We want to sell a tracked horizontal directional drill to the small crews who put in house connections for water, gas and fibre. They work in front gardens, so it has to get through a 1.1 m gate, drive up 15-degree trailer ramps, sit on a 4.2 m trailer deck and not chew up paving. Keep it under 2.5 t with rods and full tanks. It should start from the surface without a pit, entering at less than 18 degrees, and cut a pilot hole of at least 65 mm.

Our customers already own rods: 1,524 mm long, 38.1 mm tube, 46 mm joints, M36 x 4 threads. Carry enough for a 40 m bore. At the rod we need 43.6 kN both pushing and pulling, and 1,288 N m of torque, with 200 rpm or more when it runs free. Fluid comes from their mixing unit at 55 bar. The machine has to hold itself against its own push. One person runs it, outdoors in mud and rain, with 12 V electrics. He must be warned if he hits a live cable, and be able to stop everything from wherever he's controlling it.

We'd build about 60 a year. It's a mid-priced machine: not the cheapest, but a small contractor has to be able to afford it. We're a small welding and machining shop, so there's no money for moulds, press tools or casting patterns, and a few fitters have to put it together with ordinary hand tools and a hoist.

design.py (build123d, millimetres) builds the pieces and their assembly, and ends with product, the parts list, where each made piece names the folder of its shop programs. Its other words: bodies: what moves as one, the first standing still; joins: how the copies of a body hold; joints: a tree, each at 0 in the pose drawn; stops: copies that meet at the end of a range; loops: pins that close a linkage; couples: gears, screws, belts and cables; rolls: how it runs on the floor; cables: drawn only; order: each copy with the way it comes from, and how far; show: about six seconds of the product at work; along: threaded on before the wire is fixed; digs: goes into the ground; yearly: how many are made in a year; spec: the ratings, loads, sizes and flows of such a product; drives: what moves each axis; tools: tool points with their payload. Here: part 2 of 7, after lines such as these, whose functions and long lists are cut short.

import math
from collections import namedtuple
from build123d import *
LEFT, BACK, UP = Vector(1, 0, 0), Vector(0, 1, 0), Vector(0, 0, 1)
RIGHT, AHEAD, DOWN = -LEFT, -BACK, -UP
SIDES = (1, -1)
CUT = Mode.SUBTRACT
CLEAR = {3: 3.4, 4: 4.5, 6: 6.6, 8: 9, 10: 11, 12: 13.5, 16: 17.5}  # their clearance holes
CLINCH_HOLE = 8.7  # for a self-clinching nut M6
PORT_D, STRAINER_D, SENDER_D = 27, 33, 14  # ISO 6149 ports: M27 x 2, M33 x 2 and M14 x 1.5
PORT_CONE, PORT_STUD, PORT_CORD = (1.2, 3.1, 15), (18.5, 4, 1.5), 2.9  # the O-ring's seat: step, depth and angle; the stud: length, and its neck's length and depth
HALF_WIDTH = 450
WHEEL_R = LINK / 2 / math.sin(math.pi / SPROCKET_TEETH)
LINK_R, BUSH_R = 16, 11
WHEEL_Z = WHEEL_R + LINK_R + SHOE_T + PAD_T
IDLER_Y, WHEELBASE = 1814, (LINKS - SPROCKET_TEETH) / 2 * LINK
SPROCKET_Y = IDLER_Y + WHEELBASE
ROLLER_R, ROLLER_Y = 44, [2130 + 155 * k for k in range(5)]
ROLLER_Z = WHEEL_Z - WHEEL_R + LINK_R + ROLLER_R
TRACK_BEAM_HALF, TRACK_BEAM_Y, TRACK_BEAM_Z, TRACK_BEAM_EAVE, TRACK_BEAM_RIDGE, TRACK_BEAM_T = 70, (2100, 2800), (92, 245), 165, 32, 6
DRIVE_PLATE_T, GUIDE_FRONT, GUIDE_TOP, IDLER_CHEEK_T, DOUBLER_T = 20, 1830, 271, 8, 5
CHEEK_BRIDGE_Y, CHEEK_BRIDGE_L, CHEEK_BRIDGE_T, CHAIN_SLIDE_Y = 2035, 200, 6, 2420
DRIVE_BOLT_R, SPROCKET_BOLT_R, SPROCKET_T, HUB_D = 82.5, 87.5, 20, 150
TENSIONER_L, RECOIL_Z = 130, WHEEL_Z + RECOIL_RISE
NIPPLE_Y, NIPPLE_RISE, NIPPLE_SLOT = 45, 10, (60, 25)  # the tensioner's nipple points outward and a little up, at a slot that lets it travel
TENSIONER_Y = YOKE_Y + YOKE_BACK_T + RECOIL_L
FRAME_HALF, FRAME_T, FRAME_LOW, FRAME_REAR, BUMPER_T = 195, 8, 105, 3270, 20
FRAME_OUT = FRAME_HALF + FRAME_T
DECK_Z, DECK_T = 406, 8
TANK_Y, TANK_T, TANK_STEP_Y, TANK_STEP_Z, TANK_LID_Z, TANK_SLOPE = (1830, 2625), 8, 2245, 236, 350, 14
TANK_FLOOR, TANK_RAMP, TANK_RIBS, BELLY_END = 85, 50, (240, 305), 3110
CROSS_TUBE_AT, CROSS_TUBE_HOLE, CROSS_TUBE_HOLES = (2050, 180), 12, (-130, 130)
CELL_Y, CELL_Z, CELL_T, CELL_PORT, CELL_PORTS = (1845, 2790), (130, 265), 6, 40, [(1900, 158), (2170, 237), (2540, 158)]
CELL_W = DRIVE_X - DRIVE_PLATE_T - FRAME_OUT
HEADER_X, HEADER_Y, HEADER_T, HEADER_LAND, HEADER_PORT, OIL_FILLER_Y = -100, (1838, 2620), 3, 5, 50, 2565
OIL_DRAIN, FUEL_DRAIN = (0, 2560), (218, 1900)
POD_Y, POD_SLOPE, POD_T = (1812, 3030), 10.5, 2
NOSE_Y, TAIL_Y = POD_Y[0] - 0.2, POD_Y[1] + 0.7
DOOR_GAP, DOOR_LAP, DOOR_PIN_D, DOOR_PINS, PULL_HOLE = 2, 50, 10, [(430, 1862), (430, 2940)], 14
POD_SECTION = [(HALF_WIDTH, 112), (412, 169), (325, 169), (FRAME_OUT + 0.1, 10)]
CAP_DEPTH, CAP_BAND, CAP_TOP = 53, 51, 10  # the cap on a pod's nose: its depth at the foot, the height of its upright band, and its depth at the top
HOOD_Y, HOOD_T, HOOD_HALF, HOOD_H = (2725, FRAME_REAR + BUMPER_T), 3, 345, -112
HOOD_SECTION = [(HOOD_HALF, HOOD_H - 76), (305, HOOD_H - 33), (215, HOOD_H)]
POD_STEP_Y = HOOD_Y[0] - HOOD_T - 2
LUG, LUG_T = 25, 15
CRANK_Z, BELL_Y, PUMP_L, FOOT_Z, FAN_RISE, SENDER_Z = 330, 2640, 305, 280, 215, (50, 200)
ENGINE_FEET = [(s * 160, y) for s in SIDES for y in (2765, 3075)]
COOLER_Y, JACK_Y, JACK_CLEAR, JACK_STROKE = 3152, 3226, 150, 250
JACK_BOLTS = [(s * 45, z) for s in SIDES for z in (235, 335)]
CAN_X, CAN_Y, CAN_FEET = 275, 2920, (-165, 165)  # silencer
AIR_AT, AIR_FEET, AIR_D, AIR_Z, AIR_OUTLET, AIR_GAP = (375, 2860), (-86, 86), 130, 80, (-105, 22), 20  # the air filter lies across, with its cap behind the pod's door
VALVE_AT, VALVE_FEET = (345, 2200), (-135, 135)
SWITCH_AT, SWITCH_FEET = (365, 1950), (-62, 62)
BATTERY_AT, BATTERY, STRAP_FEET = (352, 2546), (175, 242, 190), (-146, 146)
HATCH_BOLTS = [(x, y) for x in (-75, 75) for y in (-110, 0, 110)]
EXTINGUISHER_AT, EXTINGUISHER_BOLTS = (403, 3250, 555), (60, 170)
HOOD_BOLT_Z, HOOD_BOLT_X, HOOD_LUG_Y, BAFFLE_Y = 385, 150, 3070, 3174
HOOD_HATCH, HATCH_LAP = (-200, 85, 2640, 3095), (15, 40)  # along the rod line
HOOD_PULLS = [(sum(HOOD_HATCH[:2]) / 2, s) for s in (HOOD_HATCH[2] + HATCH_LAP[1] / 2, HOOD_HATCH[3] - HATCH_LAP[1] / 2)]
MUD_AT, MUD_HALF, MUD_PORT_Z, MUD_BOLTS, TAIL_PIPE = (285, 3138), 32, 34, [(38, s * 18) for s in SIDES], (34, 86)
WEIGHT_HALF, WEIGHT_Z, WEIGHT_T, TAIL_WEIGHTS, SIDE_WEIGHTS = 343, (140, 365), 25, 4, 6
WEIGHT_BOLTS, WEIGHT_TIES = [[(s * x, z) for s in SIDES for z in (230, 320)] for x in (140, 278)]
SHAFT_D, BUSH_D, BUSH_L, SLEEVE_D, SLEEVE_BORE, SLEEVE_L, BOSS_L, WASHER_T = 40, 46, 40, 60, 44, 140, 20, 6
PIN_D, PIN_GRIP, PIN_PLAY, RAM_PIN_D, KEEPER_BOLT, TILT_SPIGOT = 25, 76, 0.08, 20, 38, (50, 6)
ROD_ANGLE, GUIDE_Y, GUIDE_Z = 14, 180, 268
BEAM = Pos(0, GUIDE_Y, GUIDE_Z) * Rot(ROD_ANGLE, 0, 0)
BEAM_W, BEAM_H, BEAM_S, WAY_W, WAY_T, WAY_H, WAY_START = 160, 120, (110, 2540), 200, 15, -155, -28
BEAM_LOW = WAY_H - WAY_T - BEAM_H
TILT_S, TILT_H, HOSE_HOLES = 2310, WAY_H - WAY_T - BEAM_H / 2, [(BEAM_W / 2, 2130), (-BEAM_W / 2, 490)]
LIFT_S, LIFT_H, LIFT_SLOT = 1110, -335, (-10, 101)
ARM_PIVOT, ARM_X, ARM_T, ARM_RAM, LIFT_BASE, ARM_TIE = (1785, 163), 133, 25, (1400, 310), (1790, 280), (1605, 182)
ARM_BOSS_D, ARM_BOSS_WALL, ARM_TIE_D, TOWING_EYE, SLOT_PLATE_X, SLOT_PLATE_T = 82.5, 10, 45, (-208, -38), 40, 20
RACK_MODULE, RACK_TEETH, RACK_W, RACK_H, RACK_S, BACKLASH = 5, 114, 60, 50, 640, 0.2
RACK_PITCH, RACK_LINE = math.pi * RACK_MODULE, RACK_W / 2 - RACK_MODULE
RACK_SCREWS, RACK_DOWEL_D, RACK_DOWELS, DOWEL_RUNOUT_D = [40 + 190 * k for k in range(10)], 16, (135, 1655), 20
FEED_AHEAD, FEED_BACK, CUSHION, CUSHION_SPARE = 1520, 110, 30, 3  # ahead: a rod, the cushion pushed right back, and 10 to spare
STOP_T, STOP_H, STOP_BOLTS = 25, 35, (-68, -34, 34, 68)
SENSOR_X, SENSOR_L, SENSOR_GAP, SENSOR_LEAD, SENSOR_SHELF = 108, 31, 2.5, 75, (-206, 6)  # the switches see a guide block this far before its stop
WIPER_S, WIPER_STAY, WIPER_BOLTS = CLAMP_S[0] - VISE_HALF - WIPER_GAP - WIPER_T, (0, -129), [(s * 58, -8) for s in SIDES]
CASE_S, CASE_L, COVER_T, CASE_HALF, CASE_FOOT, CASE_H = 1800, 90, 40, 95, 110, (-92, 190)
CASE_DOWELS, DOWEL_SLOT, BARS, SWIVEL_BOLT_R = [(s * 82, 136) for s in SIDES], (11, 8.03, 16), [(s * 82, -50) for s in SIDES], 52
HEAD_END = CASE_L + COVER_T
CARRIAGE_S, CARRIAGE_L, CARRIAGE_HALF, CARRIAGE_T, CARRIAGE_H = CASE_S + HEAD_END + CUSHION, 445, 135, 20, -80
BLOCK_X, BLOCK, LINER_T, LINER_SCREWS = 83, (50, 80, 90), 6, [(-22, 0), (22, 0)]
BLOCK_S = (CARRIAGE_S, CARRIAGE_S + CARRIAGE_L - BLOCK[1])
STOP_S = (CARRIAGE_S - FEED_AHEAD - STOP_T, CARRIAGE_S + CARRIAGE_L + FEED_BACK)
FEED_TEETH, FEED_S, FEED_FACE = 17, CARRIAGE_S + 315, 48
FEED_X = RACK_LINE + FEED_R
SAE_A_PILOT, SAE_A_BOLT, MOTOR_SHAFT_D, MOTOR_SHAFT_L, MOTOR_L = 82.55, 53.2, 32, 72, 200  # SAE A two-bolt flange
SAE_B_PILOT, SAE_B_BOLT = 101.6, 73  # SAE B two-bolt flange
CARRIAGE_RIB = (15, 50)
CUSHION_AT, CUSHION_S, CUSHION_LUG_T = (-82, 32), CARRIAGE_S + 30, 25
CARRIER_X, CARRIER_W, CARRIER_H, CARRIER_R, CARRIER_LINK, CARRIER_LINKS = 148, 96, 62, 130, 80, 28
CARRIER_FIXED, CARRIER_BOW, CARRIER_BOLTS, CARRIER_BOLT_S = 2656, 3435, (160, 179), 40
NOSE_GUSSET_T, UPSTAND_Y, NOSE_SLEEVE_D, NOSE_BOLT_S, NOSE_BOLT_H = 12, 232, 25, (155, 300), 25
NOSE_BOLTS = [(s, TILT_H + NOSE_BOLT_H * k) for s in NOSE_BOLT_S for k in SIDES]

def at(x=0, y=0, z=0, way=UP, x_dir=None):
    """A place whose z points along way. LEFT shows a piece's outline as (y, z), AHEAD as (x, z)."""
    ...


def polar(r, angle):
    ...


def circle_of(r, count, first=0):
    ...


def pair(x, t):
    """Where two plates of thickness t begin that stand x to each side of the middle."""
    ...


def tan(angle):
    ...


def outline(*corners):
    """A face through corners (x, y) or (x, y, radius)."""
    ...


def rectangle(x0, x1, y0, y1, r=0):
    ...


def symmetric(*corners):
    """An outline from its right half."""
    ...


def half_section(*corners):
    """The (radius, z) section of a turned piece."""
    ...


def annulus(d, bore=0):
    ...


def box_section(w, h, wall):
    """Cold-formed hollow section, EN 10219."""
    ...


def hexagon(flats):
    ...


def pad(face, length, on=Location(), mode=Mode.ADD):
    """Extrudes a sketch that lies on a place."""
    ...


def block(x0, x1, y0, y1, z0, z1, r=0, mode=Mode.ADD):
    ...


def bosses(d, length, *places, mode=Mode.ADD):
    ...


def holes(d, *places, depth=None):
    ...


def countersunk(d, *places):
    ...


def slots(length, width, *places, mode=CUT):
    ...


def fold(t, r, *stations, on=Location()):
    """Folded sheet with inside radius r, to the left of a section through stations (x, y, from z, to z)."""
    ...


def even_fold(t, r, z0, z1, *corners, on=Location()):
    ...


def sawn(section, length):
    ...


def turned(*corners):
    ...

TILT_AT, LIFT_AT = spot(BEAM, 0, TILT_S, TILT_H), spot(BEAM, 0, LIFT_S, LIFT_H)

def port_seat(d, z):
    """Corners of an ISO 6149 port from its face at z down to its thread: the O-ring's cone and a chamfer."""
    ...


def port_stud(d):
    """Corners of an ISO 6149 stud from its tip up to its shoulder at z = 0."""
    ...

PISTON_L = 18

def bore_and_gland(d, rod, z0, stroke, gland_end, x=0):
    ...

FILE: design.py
def make_track_beam():
    (low, top), half, length = TRACK_BEAM_Z, TRACK_BEAM_HALF, TRACK_BEAM_Y[1] - TRACK_BEAM_Y[0]
    side = [(half, low, 0, length), (half, TRACK_BEAM_EAVE - 20, 24, length), (half, TRACK_BEAM_EAVE, 30, length), (TRACK_BEAM_RIDGE, top, 95, length)]
    run, rise = half - TRACK_BEAM_RIDGE, top - TRACK_BEAM_EAVE
    reach = (half * rise - (RECOIL_Z - TRACK_BEAM_EAVE) * run) / (rise + run * tan(NIPPLE_RISE))  # where the nipple's axis meets the slope
    with BuildPart() as p:
        fold(TRACK_BEAM_T, 8, *side, *[(-x, *rest) for x, *rest in reversed(side)])
        holes(16.5, *[at(0, ROLLER_Z, TRACK_BEAM_Y[1] - y, LEFT) for y in ROLLER_Y])
        slots(*NIPPLE_SLOT, *[at(s * reach, RECOIL_Z + reach * tan(NIPPLE_RISE), TRACK_BEAM_Y[1] - TENSIONER_Y - NIPPLE_Y + 5, Vector(s * rise, run), UP) for s in SIDES])  # for the grease gun
    return p.part


def make_tensioner_wall():
    half = TRACK_BEAM_HALF - TRACK_BEAM_T - 0.1
    with BuildPart() as p:
        pad(symmetric((half, 135), (half, TRACK_BEAM_EAVE - 1.7, 10), (TRACK_BEAM_RIDGE - 3.9, TRACK_BEAM_Z[1] - TRACK_BEAM_T - 0.3, 10)), 12)
        holes(30.5, (0, RECOIL_Z))
    return p.part


def make_drive_plate():
    front, rear, top = GUIDE_FRONT - IDLER_Y, WHEELBASE + 108, GUIDE_TOP - WHEEL_Z
    with BuildPart() as p:
        pad(outline((front, -101, 15), (rear, -101, 100), (rear, 106, 100), (WHEELBASE - 120, 106, 60), (WHEELBASE - 200, top, 60), (front, top, 15)), DRIVE_PLATE_T)
        holes(130.5, (WHEELBASE, 0))
        holes(CLEAR[12], *[(WHEELBASE + y, z) for y, z in circle_of(DRIVE_BOLT_R, 6)])
        holes(16, *[(y - IDLER_Y, ROLLER_Z - WHEEL_Z) for y in ROLLER_Y])
    return p.part


def make_idler_cheek():
    low, top, end = TRACK_BEAM_Z[0], TRACK_BEAM_Z[1], TRACK_BEAM_Y[0] + 10
    return sawn(outline((GUIDE_FRONT, low, 15), (end, low, 4), (end, 140, 4), (2235, 140, 6), (2235, top + 6, 6), (end, top + 6, 10), (2080, GUIDE_TOP, 10), (GUIDE_FRONT, GUIDE_TOP, 15)), IDLER_CHEEK_T)


def make_cheek_doubler():
    return sawn(rectangle(GUIDE_FRONT + 5, 2050, 128, 228, 6), DOUBLER_T)


def make_cheek_bridge():
    return sawn(rectangle(-TRACK_BEAM_HALF, TRACK_BEAM_HALF, 0, CHEEK_BRIDGE_L, 2), CHEEK_BRIDGE_T)


def make_chain_slide():  # it carries the upper run on five or six bushes; its nose steps onto the cheek's bridge
    top, step = WHEEL_Z + WHEEL_R - BUSH_R - TRACK_BEAM_Z[1], CHEEK_BRIDGE_Y + CHEEK_BRIDGE_L + 2 - CHAIN_SLIDE_Y
    return sawn(outline((step, 0), (230, 0), (230, top - 12, 6), (205, top, 40), (-205, top, 40), (-230, top - 12, 6), (-230, CHEEK_BRIDGE_T), (step, CHEEK_BRIDGE_T)), 20)


def make_side_cell():  # two of them make a box between frame side and drive plate, which carries the track frame and holds oil
    l, h = (CELL_Y[1] - CELL_Y[0]) / 2, (CELL_Z[1] - CELL_Z[0]) / 2
    with BuildPart() as p:
        even_fold(CELL_T, 2 * CELL_T, 0, CELL_W, (-l, -h), (l, -h), (l, h - CELL_T))
    return p.part


def make_cross_tube():  # it joins the two side cells through the tank, and fills with oil
    with BuildPart() as p:
        pad(box_section(100, 100, 6), 2 * FRAME_HALF)
        holes(CROSS_TUBE_HOLE, *[at(z=FRAME_HALF + x, way=BACK) for x in CROSS_TUBE_HOLES])
    return p.part


# ---- Tank frame

def pod_edge(y):
    """Height of a pod's inner edge."""
    return DECK_Z + 12 + (y - POD_Y[0]) * tan(POD_SLOPE)


def hose_window(grow=0):
    """The way for hoses and cables through the left side."""
    return outline((2270 - grow, 412 - grow, 15 + grow), (2680 + grow, 412 - grow, 15 + grow), (2680 + grow, 505 + grow, 15 + grow), (2400, 505 + grow, 30 + grow), (2270 - grow, 480 + grow, 15 + grow))


def make_window_grommet():
    with BuildPart() as p:
        pad(hose_window(2), FRAME_T)
        pad(hose_window(3.5), 2, Pos(0, 0, -2))
        pad(hose_window(3.5), 2, Pos(0, 0, FRAME_T))
        pad(hose_window(-1), FRAME_T + 4, Pos(0, 0, -2), CUT)
    return p.part


def frame_side(window):
    keel = [(TANK_Y[0] - TANK_RAMP, FRAME_LOW, 30), *[(y, TANK_FLOOR, 30) for y in TANK_Y], (TANK_Y[1] + TANK_RAMP, FRAME_LOW, 30)]
    with BuildPart() as p:
        pad(outline((1742, FRAME_LOW, 30), *keel, (SPROCKET_Y - 120, FRAME_LOW, 8), (SPROCKET_Y - 105, 295, 50), (SPROCKET_Y + 105, 295, 50), (SPROCKET_Y + 120, FRAME_LOW, 8), (3130, FRAME_LOW, 30),
                    (FRAME_REAR, 200), (FRAME_REAR, DECK_Z), (POD_STEP_Y, DECK_Z, 2), (POD_STEP_Y, pod_edge(POD_STEP_Y), 4), (TILT_AT.Y + 105, pod_edge(TILT_AT.Y + 105), 20),
                    (TILT_AT.Y + 3, TILT_AT.Z + 80, 44), (TILT_AT.Y - 115, pod_edge(TILT_AT.Y - 115), 20), (NOSE_Y, pod_edge(NOSE_Y)), (NOSE_Y, 315, 6), (1775, 315, 20), (1742, 290, 20)), FRAME_T)
        holes(SHAFT_D + 0.5, ARM_PIVOT, (TILT_AT.Y, TILT_AT.Z))
        holes(34, LIFT_BASE)  # for the driver
        holes(CELL_PORT, *CELL_PORTS)  # they fill, vent and drain the side cell
        if window:
            pad(hose_window(2), FRAME_T, mode=CUT)
    return p.part


def make_left_frame_side():
    return frame_side(True)


def make_right_frame_side():
    return frame_side(False)


TANK_LID = Pos(0, TANK_Y[0], TANK_LID_Z) * Rot(TANK_SLOPE, 0, 0)
TANK_RIDGE, HEADER_MID = TANK_LID_Z + (TANK_STEP_Y - TANK_Y[0]) * tan(TANK_SLOPE), (HEADER_X - HEADER_T - FRAME_HALF) / 2
HEADER_TOP = [(y, pod_edge(y) - HEADER_LAND) for y in HEADER_Y]
HEADER_FOOT = (HEADER_Y[0], TANK_LID_Z + (HEADER_Y[0] - TANK_Y[0]) * tan(TANK_SLOPE))
HEADER_PORTS = [*[TANK_LID * Pos(HEADER_MID, s) for s in (50, 330)], Pos(HEADER_MID, OIL_FILLER_Y, TANK_STEP_Z)]
HATCH, OIL_FILTER = TANK_LID * Pos(0, 170), TANK_LID * Pos(148, 330)
OIL_FILLER = Pos(HEADER_MID, OIL_FILLER_Y, pod_edge(OIL_FILLER_Y) - HEADER_LAND) * Rot(POD_SLOPE, 0, 0)
FILTER_TURN, STRAINER_AT, STRAINER_BOSS = 130, (130, 2305), (46, 22, 4)  # the boss: diameter, length, and height of its flange
FILTER_BOLTS = circle_of(48, 2, FILTER_TURN)


def make_tank_tub():
    with BuildPart() as p:
        even_fold(TANK_T, 2 * TANK_T, -FRAME_HALF, FRAME_HALF, (TANK_Y[0], TANK_LID_Z - TANK_T - 0.2), (TANK_Y[0], TANK_FLOOR), (TANK_Y[1], TANK_FLOOR), (TANK_Y[1], TANK_STEP_Z - TANK_T), on=at(way=LEFT))
        holes(12, at(*OIL_DRAIN, TANK_FLOOR, DOWN), depth=10)
    return p.part


def make_tank_lid():
    with BuildPart() as p:
        even_fold(TANK_T, 2 * TANK_T, -FRAME_HALF, FRAME_HALF, (TANK_Y[1], TANK_STEP_Z), (TANK_STEP_Y, TANK_STEP_Z), (TANK_STEP_Y, TANK_RIDGE), (TANK_Y[0], TANK_LID_Z), on=at(way=LEFT))
        pad(rectangle(-55, 55, -90, 90, 20), 12, HATCH * at(way=DOWN), CUT)
        holes(8, *[HATCH * Pos(b) for b in HATCH_BOLTS], *[OIL_FILTER * Pos(b) for b in FILTER_BOLTS], depth=10)  # the bolts go in with thread sealant
        holes(HEADER_PORT, *HEADER_PORTS, depth=10)
        holes(60.5, OIL_FILTER, depth=10)
        holes(STRAINER_BOSS[0] + 0.4, Pos(*STRAINER_AT, TANK_STEP_Z), depth=10)
    return p.part


def make_header_cover():  # front, top and rear of the tank's highest part, which holds its air
    front_foot = (HEADER_FOOT[0], HEADER_FOOT[1] + HEADER_T * tan(TANK_SLOPE))
    with BuildPart() as p:
        even_fold(HEADER_T, 2 * HEADER_T, -FRAME_HALF, HEADER_X - HEADER_T, (HEADER_Y[1], TANK_STEP_Z), *reversed(HEADER_TOP), front_foot, on=at(way=LEFT))
        holes(50.5, OIL_FILLER, depth=5)
    return p.part


def make_header_wall():  # it stands on the tank's lid, over ridge and step
    top = [(*corner, 3 * HEADER_T) for corner in reversed(HEADER_TOP)]
    return sawn(outline(HEADER_FOOT, (TANK_STEP_Y, TANK_RIDGE, 3 * TANK_T), (TANK_STEP_Y, TANK_STEP_Z, 2 * TANK_T), (HEADER_Y[1], TANK_STEP_Z), *top), HEADER_T)


def make_tank_rib():  # it leads the lift cylinder's pull from the tank's front into both sides
    return sawn(symmetric((FRAME_HALF, 0), (FRAME_HALF, 100), (90, 100, 20), (50, 60, 20)), 10)


def make_belly_plate():  # it guards the sump and the fan
    with BuildPart() as p:
        bay = (SPROCKET_Y - 70, SPROCKET_Y + 70)  # room for a spanner on the travel drives' bolts
        pad(symmetric((FRAME_HALF, TANK_Y[1]), (FRAME_HALF, bay[0]), (145, bay[0], 15), (145, bay[1], 15), (FRAME_HALF, bay[1]), (FRAME_HALF, BELLY_END)), 15)
        holes(90, (0, BELL_Y + 280))  # under the drain plug
    return p.part


def hatch(t, opening):
    with BuildPart() as p:
        pad(rectangle(-90, 90, -125, 125, 15), t)
        holes(CLEAR[8], *HATCH_BOLTS)
        if opening:
            block(-55, 55, -90, 90, 0, t, 20, CUT)
    return p.part


def make_tank_hatch():
    return hatch(5, False)


def make_hatch_gasket():
    return hatch(2, True)


def make_filler():  # its cap carries a dipstick
    return turned((21, -8), (25, -8), (25, 0), (30, 0), (30, 3), (25, 3), (25, 16), (36, 16), (36, 34), (30, 40), (0, 40), (0, -200), (2.5, -200), (2.5, 16), (21, 16))


def make_strainer_boss():  # ISO 6149 port M33 x 2, from its face
    d, length, flange = STRAINER_BOSS
    r = d / 2
    return turned(*port_seat(STRAINER_D, 0), (STRAINER_D / 2, -length), (r - 1, -length), (r, 1 - length), (r, -flange), (r + 5, -flange), (r + 5, 0))


def make_suction_strainer():
    with BuildPart() as p:
        revolve(half_section((0, -90), (15, -90), (15, -PORT_STUD[0]), *port_stud(STRAINER_D), (14, 0), (14, 24), (0, 24)), Axis.Z)
        pad(hexagon(41), 6)
    return p.part


def make_return_filter():
    with BuildPart() as p:
        revolve(half_section((0, -170), (30, -170), (30, 0), (36, 0), (36, 45), (30, 52), (0, 52)), Axis.Z)
        pad(rectangle(-60, 60, -14, 14, 12), 8, Rot(0, 0, FILTER_TURN))
        holes(CLEAR[8], *FILTER_BOLTS)
        bosses(28, 46, at(z=30, way=BACK))
    return p.part


def deck(tapped_spots, d, *more_holes):
    with BuildPart() as p:
        pad(outline((FRAME_OUT, NOSE_Y), (HALF_WIDTH, NOSE_Y), (HALF_WIDTH, POD_Y[1]), (HOOD_HALF, POD_Y[1], 6), (HOOD_HALF, HOOD_Y[1]), (FRAME_OUT, HOOD_Y[1])), DECK_T)
        holes(8, *tapped_spots)
        holes(d, *more_holes)
    return p.part


DECK_SCREWS = [(x, y + foot) for (x, y), feet in ((AIR_AT, AIR_FEET), (VALVE_AT, VALVE_FEET), (SWITCH_AT, SWITCH_FEET), (BATTERY_AT, STRAP_FEET)) for foot in feet]
DECK_SCREWS += [(MUD_AT[0] + x, MUD_AT[1] + y) for x, y in MUD_BOLTS]


def make_left_deck():
    return deck(DECK_SCREWS, DOOR_PIN_D, *DOOR_PINS)


def make_right_deck():
    return deck([(CAN_X, CAN_Y + y) for y in CAN_FEET], 12, FUEL_DRAIN)


def make_bumper():
    with BuildPart() as p:
        pad(rectangle(-FRAME_OUT, FRAME_OUT, 195, DECK_Z, 3), BUMPER_T)
        holes(CLEAR[12], *JACK_BOLTS)
        holes(8, *[(s * HOOD_BOLT_X, HOOD_BOLT_Z) for s in SIDES])
        holes(16, *WEIGHT_BOLTS)
    return p.part


def make_tail_weight():  # its notch clears the stabiliser's foot
    low, top = WEIGHT_Z
    with BuildPart() as p:
        pad(symmetric((45, low + 45, 15), (45, low, 5), (WEIGHT_HALF, low, 25), (WEIGHT_HALF, top, 25)), WEIGHT_T)
        holes(CLEAR[16], *WEIGHT_BOLTS, *WEIGHT_TIES)
        holes(30, *JACK_BOLTS)  # for the socket
    return p.part


def make_side_weight():
    with BuildPart() as p:
        pad(rectangle(FRAME_OUT + 10, WEIGHT_HALF, *WEIGHT_Z, 25), WEIGHT_T)
        holes(CLEAR[16], *WEIGHT_TIES[:2])
    return p.part


def make_lashing_ring():  # it lies folded down in its saddle
    with BuildPart() as p:
        block(-20, 20, -16, 20, 0, 24, 4)
        with Locations((0, 38, 11)):
            Torus(38, 7)
    return p.part


def make_mud_valve():  # it is shut without current; its inlet faces the rear, its outlet up
    with BuildPart() as p:
        block(-26, 48, -MUD_HALF, MUD_HALF, 0, 6, 6)
        block(-26, 26, -MUD_HALF, MUD_HALF, 6, 62, 4)
        holes(CLEAR[8], *MUD_BOLTS)
        bosses(30, 10, Pos(0, -12, 62))
        bosses(18, 36, Pos(0, 18, 62))  # pressure transducer
        bosses(40, 34, at(-26, 0, MUD_PORT_Z, RIGHT))  # coil
        holes(PORT_D, at(0, MUD_HALF, MUD_PORT_Z, BACK), depth=18)
    return p.part


def make_mud_coupling():  # the mixing unit's hose plugs in through the hood's rear
    r, end = PORT_D / 2, HOOD_Y[1] - 4 - MUD_AT[1] - MUD_HALF
    with BuildPart() as p:
        revolve(half_section((0, -16), (r, -16), (r, 0), (16, 0), (16, end - 40), (24, end - 40), (24, end), (0, end)), Axis.Z)
        pad(hexagon(36), 12, Pos(0, 0, end - 52))
        holes(18, (0, 0))
        bosses(28, 30, at(z=end, way=DOWN), mode=CUT)
    return p.part


def make_lift_lug():
    with BuildPart() as p:
        pad(outline((TANK_Y[0] - LIFT_BASE[0], -60), (TANK_Y[0] - LIFT_BASE[0], 55), (-28, 22, 24), (-28, -22, 24)), ARM_T)
        holes(PIN_D, (0, 0))
    return p.part


def make_engine_bracket():
    with BuildPart() as p:
        pad(outline((-28, -30, 15), (FRAME_HALF - ENGINE_FEET[0][0], -30), (FRAME_HALF - ENGINE_FEET[0][0], 30), (-28, 30, 15)), 12)
        holes(10, (0, 0))
    return p.part


def make_cooler_shelf():
    with BuildPart() as p:
        pad(rectangle(-FRAME_HALF, FRAME_HALF, -28, 28), 8)
        holes(CLEAR[8], *[(s * 110, 0) for s in SIDES])
    return p.part


def make_cover_lug():
    with BuildPart() as p:
        pad(rectangle(-LUG / 2, LUG / 2, -LUG / 2, LUG / 2), LUG_T)
        holes(8, (0, 0))
    return p.part


# ---- Power pack

def make_engine_mount():
    return turned((0, -12), (5, -12), (5, 0), (27, 0), (27, 4), (22, 12), (22, 28), (27, 36), (27, 40), (5, 40), (5, 22), (0, 22))


def make_engine():  # from the face of its SAE 5 housing, on the crankshaft
    with BuildPart() as p:
        revolve(half_section((0, 0), (150, 0), (178, 20), (178, 92), (0, 92)), Axis.Z)
        block(-105, 105, -230, 90, 92, 445, 20)  # crankcase
        block(-95, 95, 90, 195, 130, 420, 25)  # sump
        block(-90, 90, -335, -230, 100, 435, 12)  # head
        block(-55, 55, -395, -335, 110, 425, 28)  # rocker cover
        for x, y in ENGINE_FEET:
            block(min(x * 0.6, x * 1.15), max(x * 0.6, x * 1.15), CRANK_Z - FOOT_Z - 12, CRANK_Z - FOOT_Z, y - BELL_Y - 24, y - BELL_Y + 24)
            holes(CLEAR[10], at(x, CRANK_Z - FOOT_Z, y - BELL_Y, BACK), depth=14)
        bosses(80, 170, Pos(140, -80, 175))  # starter
        bosses(110, 110, Pos(132, -240, 290))  # alternator
        bosses(60, 230, Pos(-115, -280, 170))  # exhaust manifold
        bosses(110, 100, Pos(-132, -215, 230))  # turbocharger
        block(-150, -100, -120, -30, 200, 340, 8)  # injection pump with speed actuator and stop solenoid
        bosses(130, 14, Pos(0, 0, 445))  # crank pulley
        bosses(70, 24, Pos(0, -FAN_RISE, 435))
        for k in range(7):
            pad(outline((20, -14), (165, -42, 14), (165, 42, 14), (20, 14)), 16, Location((0, -FAN_RISE, 457), 360 * k / 7))  # fan
        bosses(SAE_B_PILOT, 12, (0, 0), mode=CUT)
        holes(12, *[(s * SAE_B_BOLT, 0) for s in SIDES], depth=24)
    return p.part


SENDER_PORTS = [at(58, 36, z, LEFT) for z in SENDER_Z]  # gauge ports, behind each loop's shuttle valve


def make_tandem_pump():  # rotation and thrust pump; z runs ahead from its SAE B flange
    with BuildPart() as p:
        bosses(SAE_B_PILOT - 0.1, 9, at(way=DOWN))
        pad(symmetric((45, -62, 30), (95, 0, 14), (45, 62, 30)), 16)
        holes(CLEAR[12], *[(s * SAE_B_BOLT, 0) for s in SIDES])
        for z in (16, 165):
            block(-58, 58, -75, 75, z, z + 140, 22)
            block(-30, 30, 70, 118, z + 20, z + 70, 4)  # stroke control
            bosses(34, 150, at(-75, 96, z + 45, LEFT))  # its two coils
            bosses(30, 14, *[at(58, y, z + 105, LEFT) for y in (-30, 30)])
        bosses(110, 10, Pos(0, 0, 156))
        holes(8, *[(s * 45, 0, PUMP_L) for s in SIDES], depth=18)
        holes(SENDER_D, *SENDER_PORTS, depth=14)
    return p.part


def make_pressure_transducer():
    with BuildPart() as p:
        revolve(half_section((0, -12), (SENDER_D / 2, -12), (SENDER_D / 2, 0), (9, 0), (9, 32), (6, 32), (6, 42), (0, 42)), Axis.Z)
        pad(hexagon(19), 8)
    return p.part


def make_gear_pump():
    with BuildPart() as p:
        block(-56, 56, -45, 45, 0, 10, 12)
        block(-34, 34, -48, 48, 10, 72, 20)
        holes(CLEAR[8], *[(s * 45, 0) for s in SIDES])
        bosses(26, 88, at(-44, 28, 45, LEFT))
        block(-66, -44, 15, 48, 32, 58, 4)  # the outlet's elbow
    return p.part


def make_cooler():
    with BuildPart() as p:
        for z0, z1 in ((0, 45), (425, 470)):
            block(-188, 188, -27, 27, z0, z1, 10)
        block(-185, 185, -20, 20, 45, 425)
        with Locations(*[(x, 0, 235) for x in range(-168, 169, 24)]):
            Box(10, 44, 360, mode=CUT)
        bosses(40, 20, Pos(0, 0, 470))
        block(-185, 185, -36, -20, 45, 425)  # fan shroud
        block(-183, 183, -34, -20, 47, 423, mode=CUT)
        bosses(356, 15, at(0, -36, FAN_RISE, AHEAD))
        bosses(350, 18, at(0, -33, FAN_RISE, AHEAD), mode=CUT)
        holes(8, *[(s * 110, 0) for s in SIDES], depth=16)
    return p.part


def make_air_filter():  # from the middle of its foot; two clips free the cap, and the element is drawn out along x
    r, (outlet, stub) = AIR_D / 2, AIR_OUTLET
    with BuildPart() as p:
        bosses(AIR_D, 150, at(-135, 0, AIR_Z, LEFT))
        bosses(AIR_D + 6, 36, at(15, 0, AIR_Z, LEFT))  # cap
        block(10, 40, -r - 8, r + 8, AIR_Z - 8, AIR_Z + 8, 2)  # clips
        block(-14, 14, -40, 40, 0, 32)
        block(-14, 14, AIR_FEET[0] - 13, AIR_FEET[1] + 13, 0, 4)
        holes(CLEAR[8], *[(0, y) for y in AIR_FEET])
        bosses(42, r + stub, Pos(outlet, 0, AIR_Z))
        bosses(50, r + 30, at(-70, 0, AIR_Z, BACK))  # inlet
    return p.part


def make_silencer():
    with BuildPart() as p:
        revolve(half_section((0, -140), (50, -140), (55, -132), (55, 132), (50, 140), (0, 140)), Axis.Z)
        block(-14, 14, 50, 70, -120, 120)
        block(-14, 14, 66, 70, CAN_FEET[0] - 13, CAN_FEET[1] + 13)
        holes(CLEAR[8], *[at(0, 70, z, BACK) for z in CAN_FEET], depth=6)
        bosses(42, 30, at(0, -48, -70, AHEAD))
        bosses(38, HOOD_Y[1] - CAN_Y - 144, Pos(TAIL_PIPE[0], 70 - TAIL_PIPE[1], 140))
    return p.part


def make_jack_barrel():
    with BuildPart() as p:
        bosses(80, 330, Pos(0, 0, 190))
        block(-60, 60, 22, FRAME_REAR - JACK_Y, 215, 355)
        holes(12, *[at(x, FRAME_REAR - JACK_Y, z, BACK) for x, z in JACK_BOLTS], depth=22)
        bore_and_gland(73, 45, 240, JACK_STROKE, 180)
        bosses(20, 12, *[at(38, 0, z, LEFT) for z in (430, 490)])
    return p.part


def make_jack_foot():
    top = 240 + JACK_STROKE
    return turned((0, JACK_CLEAR), (70, JACK_CLEAR), (70, JACK_CLEAR + 10), (22.5, JACK_CLEAR + 24), (22.5, top), (31.4, top), (31.4, top + PISTON_L), (0, top + PISTON_L))


def make_main_valve():  # five sections along y
    with BuildPart() as p:
        block(-35, 35, -148, 148, 0, 8, 6)
        block(-42, 42, -120, 120, 8, 85, 4)
        holes(CLEAR[8], *[(0, y) for y in VALVE_FEET])
        bosses(34, 170, *[at(-85, y, 32, LEFT) for y in range(-92, 93, 46)])
        bosses(20, 8, *[Pos(x, y, 85) for x in (-20, 20) for y in range(-92, 93, 46)])
    return p.part


def make_main_switch():
    with BuildPart() as p:
        block(-30, 30, -74, 74, 0, 5, 6)
        block(-45, 45, -48, 48, 5, 62, 8)
        holes(CLEAR[8], *[(0, y) for y in SWITCH_FEET])
        bosses(30, 12, Pos(0, 0, 62))
        block(-5, 5, -25, 25, 74, 92, 3)
    return p.part


def make_battery():
    w, l, h = BATTERY
    with BuildPart() as p:
        block(-w / 2, w / 2, -l / 2, l / 2, 0, h, 8)
        bosses(18, 18, *[Pos(55, s * 90, h) for s in SIDES])
    return p.part


def make_battery_stop():
    return sawn(rectangle(-90, 90, 0, 24), DECK_T)


def make_battery_strap():
    half, top, end = BATTERY[1] / 2 + 3.5, BATTERY[2] + 2, STRAP_FEET[1] + 14
    with BuildPart() as p:
        even_fold(2, 2, -15, 15, (end, 2), (half, 2), (half, top), (-half, top), (-half, 2), (-end, 2), on=at(way=LEFT))
        holes(CLEAR[8], *[(0, y) for y in STRAP_FEET])
    return p.part


# ---- Hoods

def sloped_fold(t, slope, stations, start=0, on=Location()):
    """Sheet folded along y, in a frame that rises to the rear by the slope; stations are (x, height, from y, to y), and its ends stand upright."""
    along = lambda y, v: -((y - start) / math.cos(math.radians(slope)) + v * tan(slope))
    fold(t, t + 1, *[(x, v, along(y1, v), along(y0, v)) for x, v, y0, y1 in stations], on=on * at(way=AHEAD))


def upright(section, slope, y, origin=(0, 0)):
    """The section of such a fold in the upright plane at y."""
    return [(x, origin[1] + v / math.cos(math.radians(slope)) + (y - origin[0]) * tan(slope)) for x, v in section]


POD_L, POD_STEP, POD_NOTCH = POD_Y[1] - POD_Y[0], POD_STEP_Y - POD_Y[0], HOOD_HALF + 3
POD_BOLTS = [(FRAME_HALF - LUG / 2, 338 - DECK_Z), (400, LUG / 2)]
FUEL_OUTLETS = [(230, 16), (222, 112)]  # supply and return
POD, POD_FLOOR = Pos(0, POD_Y[0], DECK_Z) * Rot(POD_SLOPE, 0, 0), Plane(Rot(-POD_SLOPE, 0, 0))
FUEL_FILLER = POD * Pos(-362, 799, POD_SECTION[1][1])
POD_BEVEL = [Vector(x, 665, v) for x, v in POD_SECTION[:2]]
POD_PULL = POD * at(*(POD_BEVEL[0] + POD_BEVEL[1]) / 2, BACK.cross(POD_BEVEL[1] - POD_BEVEL[0]), BACK)


def pod_roof(y0):
    return [(POD_NOTCH + 1, POD_SECTION[1][1], y0, POD_L), (POD_NOTCH, POD_SECTION[1][1], y0, POD_STEP), *[(*c, y0, POD_STEP) for c in POD_SECTION[2:]]]


def pod_flank(y0, y1):
    return [(x, v, y0, y1) for x, v in ((HALF_WIDTH, -235), *POD_SECTION[:2])]


def make_left_pod():  # its outer edge is a flange under the door's bevel
    down = (POD_BEVEL[0] - POD_BEVEL[1]).normalized()
    corner, front = POD_BEVEL[1] + LEFT * (POD_T / down.Z), NOSE_Y - POD_Y[0]
    with BuildPart() as p:
        sloped_fold(POD_T, POD_SLOPE, [(c.X, c.Z, front, POD_L) for c in (corner + down * DOOR_LAP, corner)] + pod_roof(front))
        holes(CLINCH_HOLE, POD.inverse() * POD_PULL, depth=6)
    return p.part


def make_pod_door():  # one turn screw frees it, and it lifts off its two pins: main switch, fuses, battery, valve and air filter lie behind it
    with BuildPart() as p:
        sloped_fold(POD_T, POD_SLOPE, pod_flank(DOOR_GAP, POD_L - DOOR_GAP))
        split(bisect_by=POD_FLOOR, keep=Keep.TOP)
        holes(PULL_HOLE, POD.inverse() * POD_PULL, depth=5)
    return p.part


def make_door_lug():
    reach = HALF_WIDTH - POD_T - DOOR_PINS[0][0]
    with BuildPart() as p:
        pad(outline((reach, -20), (reach, 20), (-14, 14, 10), (-14, -14, 10)), 4)
        holes(DOOR_PIN_D + 0.5, (0, 0))
    return p.part


def make_fuel_pod():  # with deck, frame side, nose and wall it is welded into a tank, and tested at 0.3 bar
    with BuildPart() as p:
        sloped_fold(POD_T, POD_SLOPE, [(-x, *rest) for x, *rest in reversed(pod_flank(0, POD_L) + pod_roof(0))])
        split(bisect_by=POD_FLOOR, keep=Keep.TOP)
        holes(50.5, POD.inverse() * FUEL_FILLER, depth=5)
    return p.part


def make_pod_pull():
    with BuildPart() as p:
        block(-14, 14, -31, 31, 0, 7, 5)
        bosses(PULL_HOLE - 0.5, POD_T - 0.2, at(way=DOWN))
        bosses(24, 5, Pos(0, 0, 2), mode=CUT)
        holes(CLEAR[6], (0, 0))
    return p.part


def make_pull_screw():
    with BuildPart() as p:
        revolve(half_section((0, -10), (3, -10), (3, 2), (11, 2), (11, 4), (0, 4)), Axis.Z)
        pad(symmetric((10.5, 4), (10.5, 15, 4)), 4, at(-2, way=LEFT))  # wing
    return p.part


def make_pod_nose():  # the plate behind the cap; its apron shields the deck's edge from the track
    *section, inner = upright(POD_SECTION, POD_SLOPE, 0)
    x, z = POD_BOLTS[0]
    with BuildPart() as p:
        pad(outline((HALF_WIDTH, 0), *[(*c, 5) for c in section], (inner[0] - 4, inner[1] - 2, 5), (x - 16, -15, 5), (x - 16, z - 14, 6), (FRAME_OUT, z - 14, 6), (FRAME_OUT, -28, 6), (268, -28, 8), (285, 0, 8)), POD_T)
        holes(CLEAR[8], POD_BOLTS[0])
    return p.part


CAP_X = (POD_SECTION[1][0] + POD_SECTION[2][0]) / 2
CAP_SHOULDER, CAP_CROWN = [(x - CAP_X, z) for x, z in upright(POD_SECTION[:2], POD_SLOPE, 0)]

def cap_face(z):
    """y of the inside of the cap's front, from the nose plate."""
    return -CAP_DEPTH + (CAP_DEPTH - CAP_TOP) * max(z - CAP_BAND, 0) / (CAP_CROWN[1] - CAP_BAND)


def make_cap_wall():
    half = CAP_SHOULDER[0]
    side = [(half, POD_T, 4 - CAP_DEPTH, 0), *[(half, z, 0.1 - CAP_DEPTH, 0) for z in (POD_T + 4, CAP_BAND)], *[(x, z, cap_face(z) + 0.5, 0) for x, z in (CAP_SHOULDER, CAP_CROWN)]]
    with BuildPart() as p:
        sloped_fold(POD_T, 0, side + [(-x, *rest) for x, *rest in reversed(side)])
    return p.part


def make_cap_front():  # floor, upright band and slope
    half = CAP_SHOULDER[0]
    with BuildPart() as p:
        fold(POD_T, POD_T + 1, (0, POD_T, -half, half), *[(cap_face(z), z, -x, x) for x, z in ((half, POD_T), (half, CAP_BAND), CAP_SHOULDER, CAP_CROWN)], on=at(way=LEFT))
        holes(8, (0, -CAP_DEPTH / 2), depth=POD_T + 1)  # drain
    return p.part


def make_pod_tail():
    outer, shoulder = upright(POD_SECTION[:2], POD_SLOPE, POD_L)
    with BuildPart() as p:
        pad(outline((POD_NOTCH, 0), (HALF_WIDTH, 0), (*outer, 5), (*shoulder, 5), (POD_NOTCH, shoulder[1])), POD_T)
        holes(CLEAR[8], POD_BOLTS[1])
    return p.part


def make_fuel_wall():
    *section, inner = upright([(x + dx, v + dv) for (x, v), (dx, dv) in zip(POD_SECTION, ((-2.1, -0.8), (-1.3, -2.4), (1.4, -2.4), (0, -4)))], POD_SLOPE, POD_STEP - 6)
    with BuildPart() as p:
        pad(outline((FRAME_OUT, 0), (section[0][0], 0), *[(*c, 5) for c in section], (FRAME_OUT, inner[1] - 2)), 3)
        holes(10.3, *FUEL_OUTLETS)
    return p.part


def make_fuel_outlet():
    return turned((3, -6), (5, -6), (5, 0), (9, 0), (9, 4), (5, 4), (5, 20), (3, 20))


def hood_section(y):
    return upright(HOOD_SECTION, ROD_ANGLE, y, (GUIDE_Y, GUIDE_Z - DECK_Z))


HOOD_NUTS = [(x, CARRIER_FIXED - CARRIER_BOLT_S) for x in CARRIER_BOLTS] + HOOD_PULLS


def make_engine_hood():
    side = [(HOOD_HALF, h, *HOOD_Y) for h in (-640, HOOD_SECTION[0][1] - 20)] + [(x, h, HOOD_Y[0] + 0.5, HOOD_Y[1] - 1.3) for x, h in HOOD_SECTION]
    with BuildPart() as p:
        sloped_fold(HOOD_T, ROD_ANGLE, side + [(-x, *rest) for x, *rest in reversed(side)], GUIDE_Y, BEAM)
        split(bisect_by=Plane.XY.offset(DECK_Z), keep=Keep.TOP)
        holes(CLEAR[8], at(0, HOOD_LUG_Y, DECK_Z + LUG / 2, LEFT))
        holes(CLEAR[6], *[at(HOOD_HALF, EXTINGUISHER_AT[1], EXTINGUISHER_AT[2] + z, LEFT) for z in EXTINGUISHER_BOLTS], depth=6)
        holes(CLINCH_HOLE, *[BEAM * Pos(*c, HOOD_H) for c in HOOD_NUTS], depth=6)
        (x0, x1, s0, s1), (beside, along) = HOOD_HATCH, HATCH_LAP
        pad(rectangle(x0 + beside, x1 - beside, s0 + along, s1 - along, 25), 10, BEAM * Pos(0, 0, HOOD_H - 5), CUT)
        gate = AIR_D / 2 + AIR_GAP
        pad(rectangle(AIR_AT[1] - gate, AIR_AT[1] + gate, DECK_Z - 50, DECK_Z + AIR_Z + gate, 40), 10, at(HOOD_HALF - 5, way=LEFT), CUT)  # it comes down over the air filter
    return p.part


def make_hood_hatch():  # over dipstick, oil filler, belt and radiator cap
    with BuildPart() as p:
        pad(rectangle(*HOOD_HATCH, 30), POD_T)
        holes(PULL_HOLE, *HOOD_PULLS)
    return p.part


def make_hood_baffle():  # it keeps the cooler's hot air from the fan
    inside = upright([(x + dx, h + dh) for (x, h), (dx, dh) in zip(HOOD_SECTION, ((-3.1, -1.4), (-1.7, -2.8), (-0.5, -3.2)))], ROD_ANGLE, BAFFLE_Y, (GUIDE_Y, GUIDE_Z - DECK_Z))
    with BuildPart() as p:
        pad(symmetric((inside[0][0], 0), *[(*c, 6) for c in inside]), HOOD_T)
        for x0, x1, top in ((-192, 192, 398), (185, 222, 102), (MUD_AT[0] - 19, MUD_AT[0] + 19, MUD_PORT_Z + 19), (TAIL_PIPE[0] - CAN_X - 23, TAIL_PIPE[0] - CAN_X + 23, TAIL_PIPE[1] + 23)):
            block(x0, x1, -20, top, 0, HOOD_T, 10, CUT)  # cooler, hoses, fluid inlet, tail pipe
    return p.part


def make_hood_front():
    with BuildPart() as p:
        pad(symmetric((0, 135), (255, 135, 40), (255, 0), (HOOD_HALF, 0), *[(*c, 7) for c in hood_section(HOOD_Y[0])]).clean(), HOOD_T)
    return p.part


def make_hood_rear():
    with BuildPart() as p:
        pad(symmetric((HOOD_HALF, HOOD_BOLT_Z - DECK_Z - 16, 6), *[(*c, 7) for c in hood_section(HOOD_Y[1])]), HOOD_T)
        slots(170, 20, *[Pos(s * 100, z) for s in SIDES for z in range(60, 421, 30)])  # cooling air
        holes(CLEAR[8], *[(s * HOOD_BOLT_X, HOOD_BOLT_Z - DECK_Z) for s in SIDES])
        holes(60, (TAIL_PIPE[0] - CAN_X, TAIL_PIPE[1]), (MUD_AT[0], MUD_PORT_Z))
    return p.part


def make_extinguisher():
    with BuildPart() as p:
        revolve(half_section((0, 0), (46, 0, 6), (46, 112), (47.5, 112), (47.5, 126), (46, 126), (46, 236, 22), (14, 240), (14, 244), (0, 244)), Axis.Z)
        block(HOOD_HALF - EXTINGUISHER_AT[0], -40, -16, 16, 20, 210)  # its wall bracket
        holes(6, *[at(HOOD_HALF - EXTINGUISHER_AT[0], 0, z, LEFT) for z in EXTINGUISHER_BOLTS], depth=11)
    return p.part


def make_extinguisher_valve():
    with BuildPart() as p:
        pad(outline((-22, 0), (20, 0), (12, 44, 8), (36, 44, 8), (46, 4, 2), (52, 6, 2), (44, 66, 20), (-16, 74, 14)), 26, at(y=13, way=AHEAD))
    return p.part


# ---- Energy chain: a link runs along x from its eye to its pins; z lies across the chain

CARRIER_BEND = math.degrees(2 * math.asin(CARRIER_LINK / 2 / CARRIER_R))
CARRIER_LOW = HOOD_H + CARRIER_H / 2 + 1.5


def carrier_bends(feed=0):
    """The bend at each of the chain's joints; its bow travels half as far as the carriage."""
    lying = (CARRIER_BOW + feed / 2 - CARRIER_FIXED) / CARRIER_LINK
    turned_by = lambda k: min(max((k - lying) * CARRIER_BEND, 0), 180)
    return [turned_by(k + 0.5) - turned_by(k - 0.5) for k in range(CARRIER_LINKS)]


CARRIER_PLACES = [Pos(CARRIER_FIXED, CARRIER_LOW)]
for bend in carrier_bends()[1:] + [0]:
    CARRIER_PLACES.append(CARRIER_PLACES[-1] * Location((CARRIER_LINK, 0, 0), bend))
CARRIER_END, CARRIER_TOP = CARRIER_PLACES[-1].position.X, CARRIER_PLACES[-1].position.Y - CARRIER_LOW + HOOD_H


def carrier_laps(x, reach, pins):
    """The side plates round a joint at x: outer laps have eyes, inner laps pins."""
    r = CARRIER_H / 2
    lap = outline((x + reach, -r), (x + reach, r), (x - math.copysign(r, reach), r, r - 0.1), (x - math.copysign(r, reach), -r, r - 0.1))
    for side in SIDES:
        pad(lap, 3.9, Pos(0, 0, side * (CARRIER_W / 2 - (6.05 if pins else 1.95)) - 1.95))
    if pins:
        bosses(20, 6, *[at(x, 0, side * (CARRIER_W / 2 - 6), UP * side) for side in SIDES])
    else:
        holes(20.3, (x, 0))


def make_carrier_link():
    middle, r, half = CARRIER_LINK / 2, CARRIER_H / 2, CARRIER_W / 2
    with BuildPart() as p:
        carrier_laps(0, middle, False)
        carrier_laps(CARRIER_LINK, -middle, True)
        block(middle - 8, middle + 8, -r, r, -half, half)
        block(middle - 9, middle + 9, 5 - r, r - 5, 8 - half, half - 8, mode=CUT)
        for z in pair(half - 2, 2):
            block(middle - 18, middle + 2, 12 - r, r - 12, z, z + 2, mode=CUT)
    return p.part


def carrier_end(way, floor):
    """An end bracket that reaches from its joint along x; its foot lies on the side named by floor."""
    r, half, foot = CARRIER_H / 2, CARRIER_W / 2, CARRIER_LOW - HOOD_H
    with BuildPart() as p:
        carrier_laps(0, way * 40, way < 0)
        for side in SIDES:
            block(*sorted((way * 32, way * 58)), -r, r, *sorted((side * half, side * (half - 8))))
        block(*sorted((way * 32, way * 58)), *sorted((floor * foot, floor * (foot - 5))), -half, half)
        holes(CLEAR[6], *[at(way * CARRIER_BOLT_S, floor * foot, x - CARRIER_X, BACK) for x in CARRIER_BOLTS], depth=6)
    return p.part


def make_fixed_end():
    return carrier_end(-1, -1)


def make_moving_end():
    return carrier_end(1, 1)

# ---- Lift arm and beam

def make_lift_arm():  # a link with a horn for the cylinder and a towing eye; its depth lies below, clear of the cylinder
    tip, ear = [(y - ARM_PIVOT[0], z - ARM_PIVOT[1]) for y, z in ((LIFT_AT.Y, LIFT_AT.Z), ARM_RAM)]
    head, (y, z) = ARM_BOSS_D / 2 + 2, TOWING_EYE
    eye = [(y + dy, z + dz, 27) for dy, dz in (polar(32, angle) for angle in (180, 240, 300, 360))]
    with BuildPart() as p:
        pad(outline((head, -head, head - 1), (head, head, head - 1), (-24, head, 40), (-58, 24, 40), (-290, 52, 40), (-356, 108, 40), (ear[0] + 24, ear[1] + 28, 22), (ear[0] - 24, ear[1] + 28, 24),
                    (tip[0] - 42, tip[1] + 12, 30), (tip[0] - 28, tip[1] - 38, 30), (-370, -14, 60), (y - 18, -14, 5), *eye, (y + 18, -14, 5), (-62, -28, 30), (-26, -head, 36)), ARM_T)
        holes(SLEEVE_D + 0.3, (0, 0))
        holes(SHAFT_D + 0.6, tip)
        holes(PIN_D, ear)
        holes(26, TOWING_EYE)
    return p.part


def make_arm_boss():
    return sawn(annulus(ARM_BOSS_D, ARM_BOSS_D - 2 * ARM_BOSS_WALL), FRAME_HALF - 3 - ARM_X - ARM_T)


def make_arm_tie():
    return sawn(annulus(ARM_TIE_D), 2 * ARM_X)


def make_slot_plate():
    ahead, back = LIFT_SLOT
    with BuildPart() as p:
        pad(outline((ahead - 90, BEAM_LOW - LIFT_H), (ahead - 45, -45, 30), (back + 45, -45, 30), (back + 90, BEAM_LOW - LIFT_H)), SLOT_PLATE_T)
        slots(back - ahead + SHAFT_D + 0.8, SHAFT_D + 0.8, Pos((ahead + back) / 2, 0))
    return p.part


def make_beam_tube():
    with BuildPart() as p:
        pad(box_section(BEAM_W, BEAM_H, 8), BEAM_S[1] - BEAM_S[0])
        holes(TILT_SPIGOT[0], at(z=TILT_S - BEAM_S[0], way=LEFT))
        holes(NOSE_SLEEVE_D + 0.25, *[at(0, TILT_H - h, s - BEAM_S[0], LEFT) for s, h in NOSE_BOLTS])
        holes(50, *[at(x, 0, s - BEAM_S[0], LEFT) for x, s in HOSE_HOLES], depth=10)  # hoses and cables run inside the tube
        holes(DOWEL_RUNOUT_D, *[at(0, -BEAM_H / 2, RACK_S + s - BEAM_S[0], BACK) for s in RACK_DOWELS], depth=10)  # the dowels' drill and reamer run out here
    return p.part


def make_nose_sleeve():  # the nose bolts clamp through it
    return sawn(annulus(NOSE_SLEEVE_D, 17), BEAM_W)


def make_beam_grommet():
    return turned((22, -10), (28, -10), (28, -8), (25, -8), (25, 0), (28, 0), (28, 2), (22, 2))


def make_beam_way():  # its dowel holes are drilled and reamed through the rack's, once it is welded on and the hardened rack is screwed down
    with BuildPart() as p:
        block(-WAY_W / 2, WAY_W / 2, WAY_START, BEAM_S[1], -WAY_T, 0)
        holes(10, *WIPER_BOLTS, *[(0, RACK_S + s) for s in RACK_SCREWS])
        holes(12, *[(x, s + STOP_T / 2) for s in STOP_S for x in STOP_BOLTS])
        holes(RACK_DOWEL_D, *[(0, RACK_S + s) for s in RACK_DOWELS])
    return p.part


def make_rack():
    depth = 1.25 * RACK_MODULE
    gap = lambda x: RACK_PITCH / 4 + BACKLASH / 2 + (x - RACK_LINE) * tan(20)
    flank = [(x, (k + 0.5) * RACK_PITCH + side * gap(x), 0.5 * (x < RACK_LINE)) for k in range(RACK_TEETH) for x, side in ((RACK_W / 2, -1), (RACK_LINE - depth, -1), (RACK_LINE - depth, 1), (RACK_W / 2, 1))]
    with BuildPart() as p:
        pad(symmetric((RACK_W / 2, 0), *flank, (RACK_W / 2, RACK_TEETH * RACK_PITCH)), RACK_H)
        countersunk(10, *[(0, s, RACK_H) for s in RACK_SCREWS])
        holes(RACK_DOWEL_D, *[(0, s) for s in RACK_DOWELS])
    return p.part


def make_feed_stop():
    with BuildPart() as p:
        block(-108, 108, 0, STOP_T, 0, STOP_H)
        holes(CLEAR[12], *[(x, STOP_T / 2) for x in STOP_BOLTS])
    return p.part


def make_stop_washer():  # ISO 7089 M12
    return sawn(annulus(24, 13), 2.5)


def make_proximity_switch():
    return turned((0, 0), (6, 0), (6, SENSOR_L - 3), (5, SENSOR_L - 3), (5, SENSOR_L), (0, SENSOR_L))


def make_switch_shelf():
    root = BEAM_W / 2 - SENSOR_X
    with BuildPart() as p:
        pad(outline((root, -18), (15, -15, 12), (15, 15, 12), (root, 18)), SENSOR_SHELF[1])
        holes(12, (0, 0))
    return p.part


# ---- Carriage

FEED_SEATS, FEED_SEAT_D = [(side * FEED_X, FEED_S - CARRIAGE_S) for side in SIDES], SAE_B_PILOT + 0.04


def make_carriage_plate(seat=FEED_SEAT_D):  # the pinions pass through the motors' seats, which are bored after welding
    with BuildPart() as p:
        pad(rectangle(-CARRIAGE_HALF, CARRIAGE_HALF, 0, CARRIAGE_L, 6), CARRIAGE_T)
        holes(seat, *FEED_SEATS)
        holes(12, *[(x, s + k * SAE_B_BOLT) for x, s in FEED_SEATS for k in SIDES])
    return p.part


def make_carriage_rib():  # from guide block to guide block
    return sawn(rectangle(BLOCK_S[0] + BLOCK[1], BLOCK_S[1], -CARRIAGE_RIB[1], 0), CARRIAGE_RIB[0])


WAY_MID = WAY_H - WAY_T / 2
LINER_HALF, LINER_BACK = WAY_T / 2 + LINER_T, WAY_W / 2 + 15 - BLOCK_X
LINER_SLOT, LINER_FACE = (-WAY_T / 2 - 0.6, WAY_T / 2 + 0.05), WAY_W / 2 + 0.5 - BLOCK_X
BLOCK_TOP = CARRIAGE_H - CARRIAGE_T - WAY_MID


def make_guide_block():  # its groove opens toward z = 0
    w, l, h = BLOCK
    with BuildPart() as p:
        block(-l / 2, l / 2, BLOCK_TOP - h, BLOCK_TOP, 0, w)
        block(-l, l, -LINER_HALF, LINER_HALF + 0.2, 0, LINER_BACK, mode=CUT)
        holes(CLEAR[6], *LINER_SCREWS)
    return p.part


def make_guide_liner():
    l = BLOCK[1] - 2
    with BuildPart() as p:
        block(-l / 2, l / 2, -LINER_HALF + 0.05, LINER_HALF + 0.15, 0, LINER_BACK)
        block(-l, l, *LINER_SLOT, 0, LINER_FACE, mode=CUT)
        holes(6, *LINER_SCREWS)
    return p.part


def make_cushion_lug():
    x, h = CUSHION_AT
    with BuildPart() as p:
        pad(outline((BARS[1][0] - 26, BARS[1][1] + 12), (BARS[1][0] + 26, BARS[1][1] + 12), (x + 24, h + 25, 22), (x - 26, h + 25, 22)), CUSHION_LUG_T)
        holes(SLEEVE_D + 0.3, BARS[1])
        holes(24, CUSHION_AT)
    return p.part


def make_cushion_barrel():  # z runs to the rear from the lug's front
    with BuildPart() as p:
        revolve(half_section((0, 0), (12, 0), (12, CUSHION_LUG_T), (21, CUSHION_LUG_T), (21, 130), (0, 130)), Axis.Z)
        bosses(14, 12, *[at(-18, 0, z, RIGHT) for z in (38, 116)])
        bore_and_gland(42, 16, 35, 2 * (CUSHION + CUSHION_SPARE), -1)
    return p.part


def make_cushion_rod():
    cover, piston = CASE_S + HEAD_END - CUSHION_S, 35 + CUSHION + CUSHION_SPARE
    return turned((0, cover - 16), (6, cover - 16), (6, cover), (8, cover), (8, piston), (15.9, piston), (15.9, piston + PISTON_L), (0, piston + PISTON_L))


def make_carrier_bracket():
    with BuildPart() as p:
        even_fold(8, 12, -42, 12, (CARRIER_X + CARRIER_W / 2, CARRIER_TOP), (CARRIAGE_HALF - 16, CARRIER_TOP), (CARRIAGE_HALF - 16, CARRIAGE_H), on=at(way=AHEAD))
        holes(6, *[(x, 0, CARRIER_TOP) for x in CARRIER_BOLTS], depth=10)
    return p.part


def orbital_motor(pilot, bolt, r, shaft_d):
    """z runs back from its two-bolt flange, and ends in the ports."""
    with BuildPart() as p:
        bosses(pilot, 6, at(way=DOWN))
        pad(symmetric((30, -pilot / 2 - 5, 40), (bolt + 24, 0, 13), (30, pilot / 2 + 5, 40)), 16)
        holes(CLEAR[12], *[(s * bolt, 0) for s in SIDES])
        revolve(half_section((0, 16), (r - 2, 16), (r - 2, 70), (r, 72), (r, 110), (r - 1, 110), (r - 1, 112), (r, 112), (r, MOTOR_L - 6), (r - 6, MOTOR_L), (0, MOTOR_L)), Axis.Z)
        block(-38, 38, 0, 50, 135, MOTOR_L - 10, 4)
        bosses(26, 6, *[Pos(s * 18, 0, MOTOR_L) for s in SIDES])
        bosses(shaft_d + 0.1, 70, Pos(0, 0, -6), mode=CUT)
        bosses(shaft_d + 14, 12.4, Pos(0, 0, 29.8), mode=CUT)
    return p.part


def make_rotary_motor():
    return orbital_motor(SAE_A_PILOT, SAE_A_BOLT, 42, MOTOR_SHAFT_D)
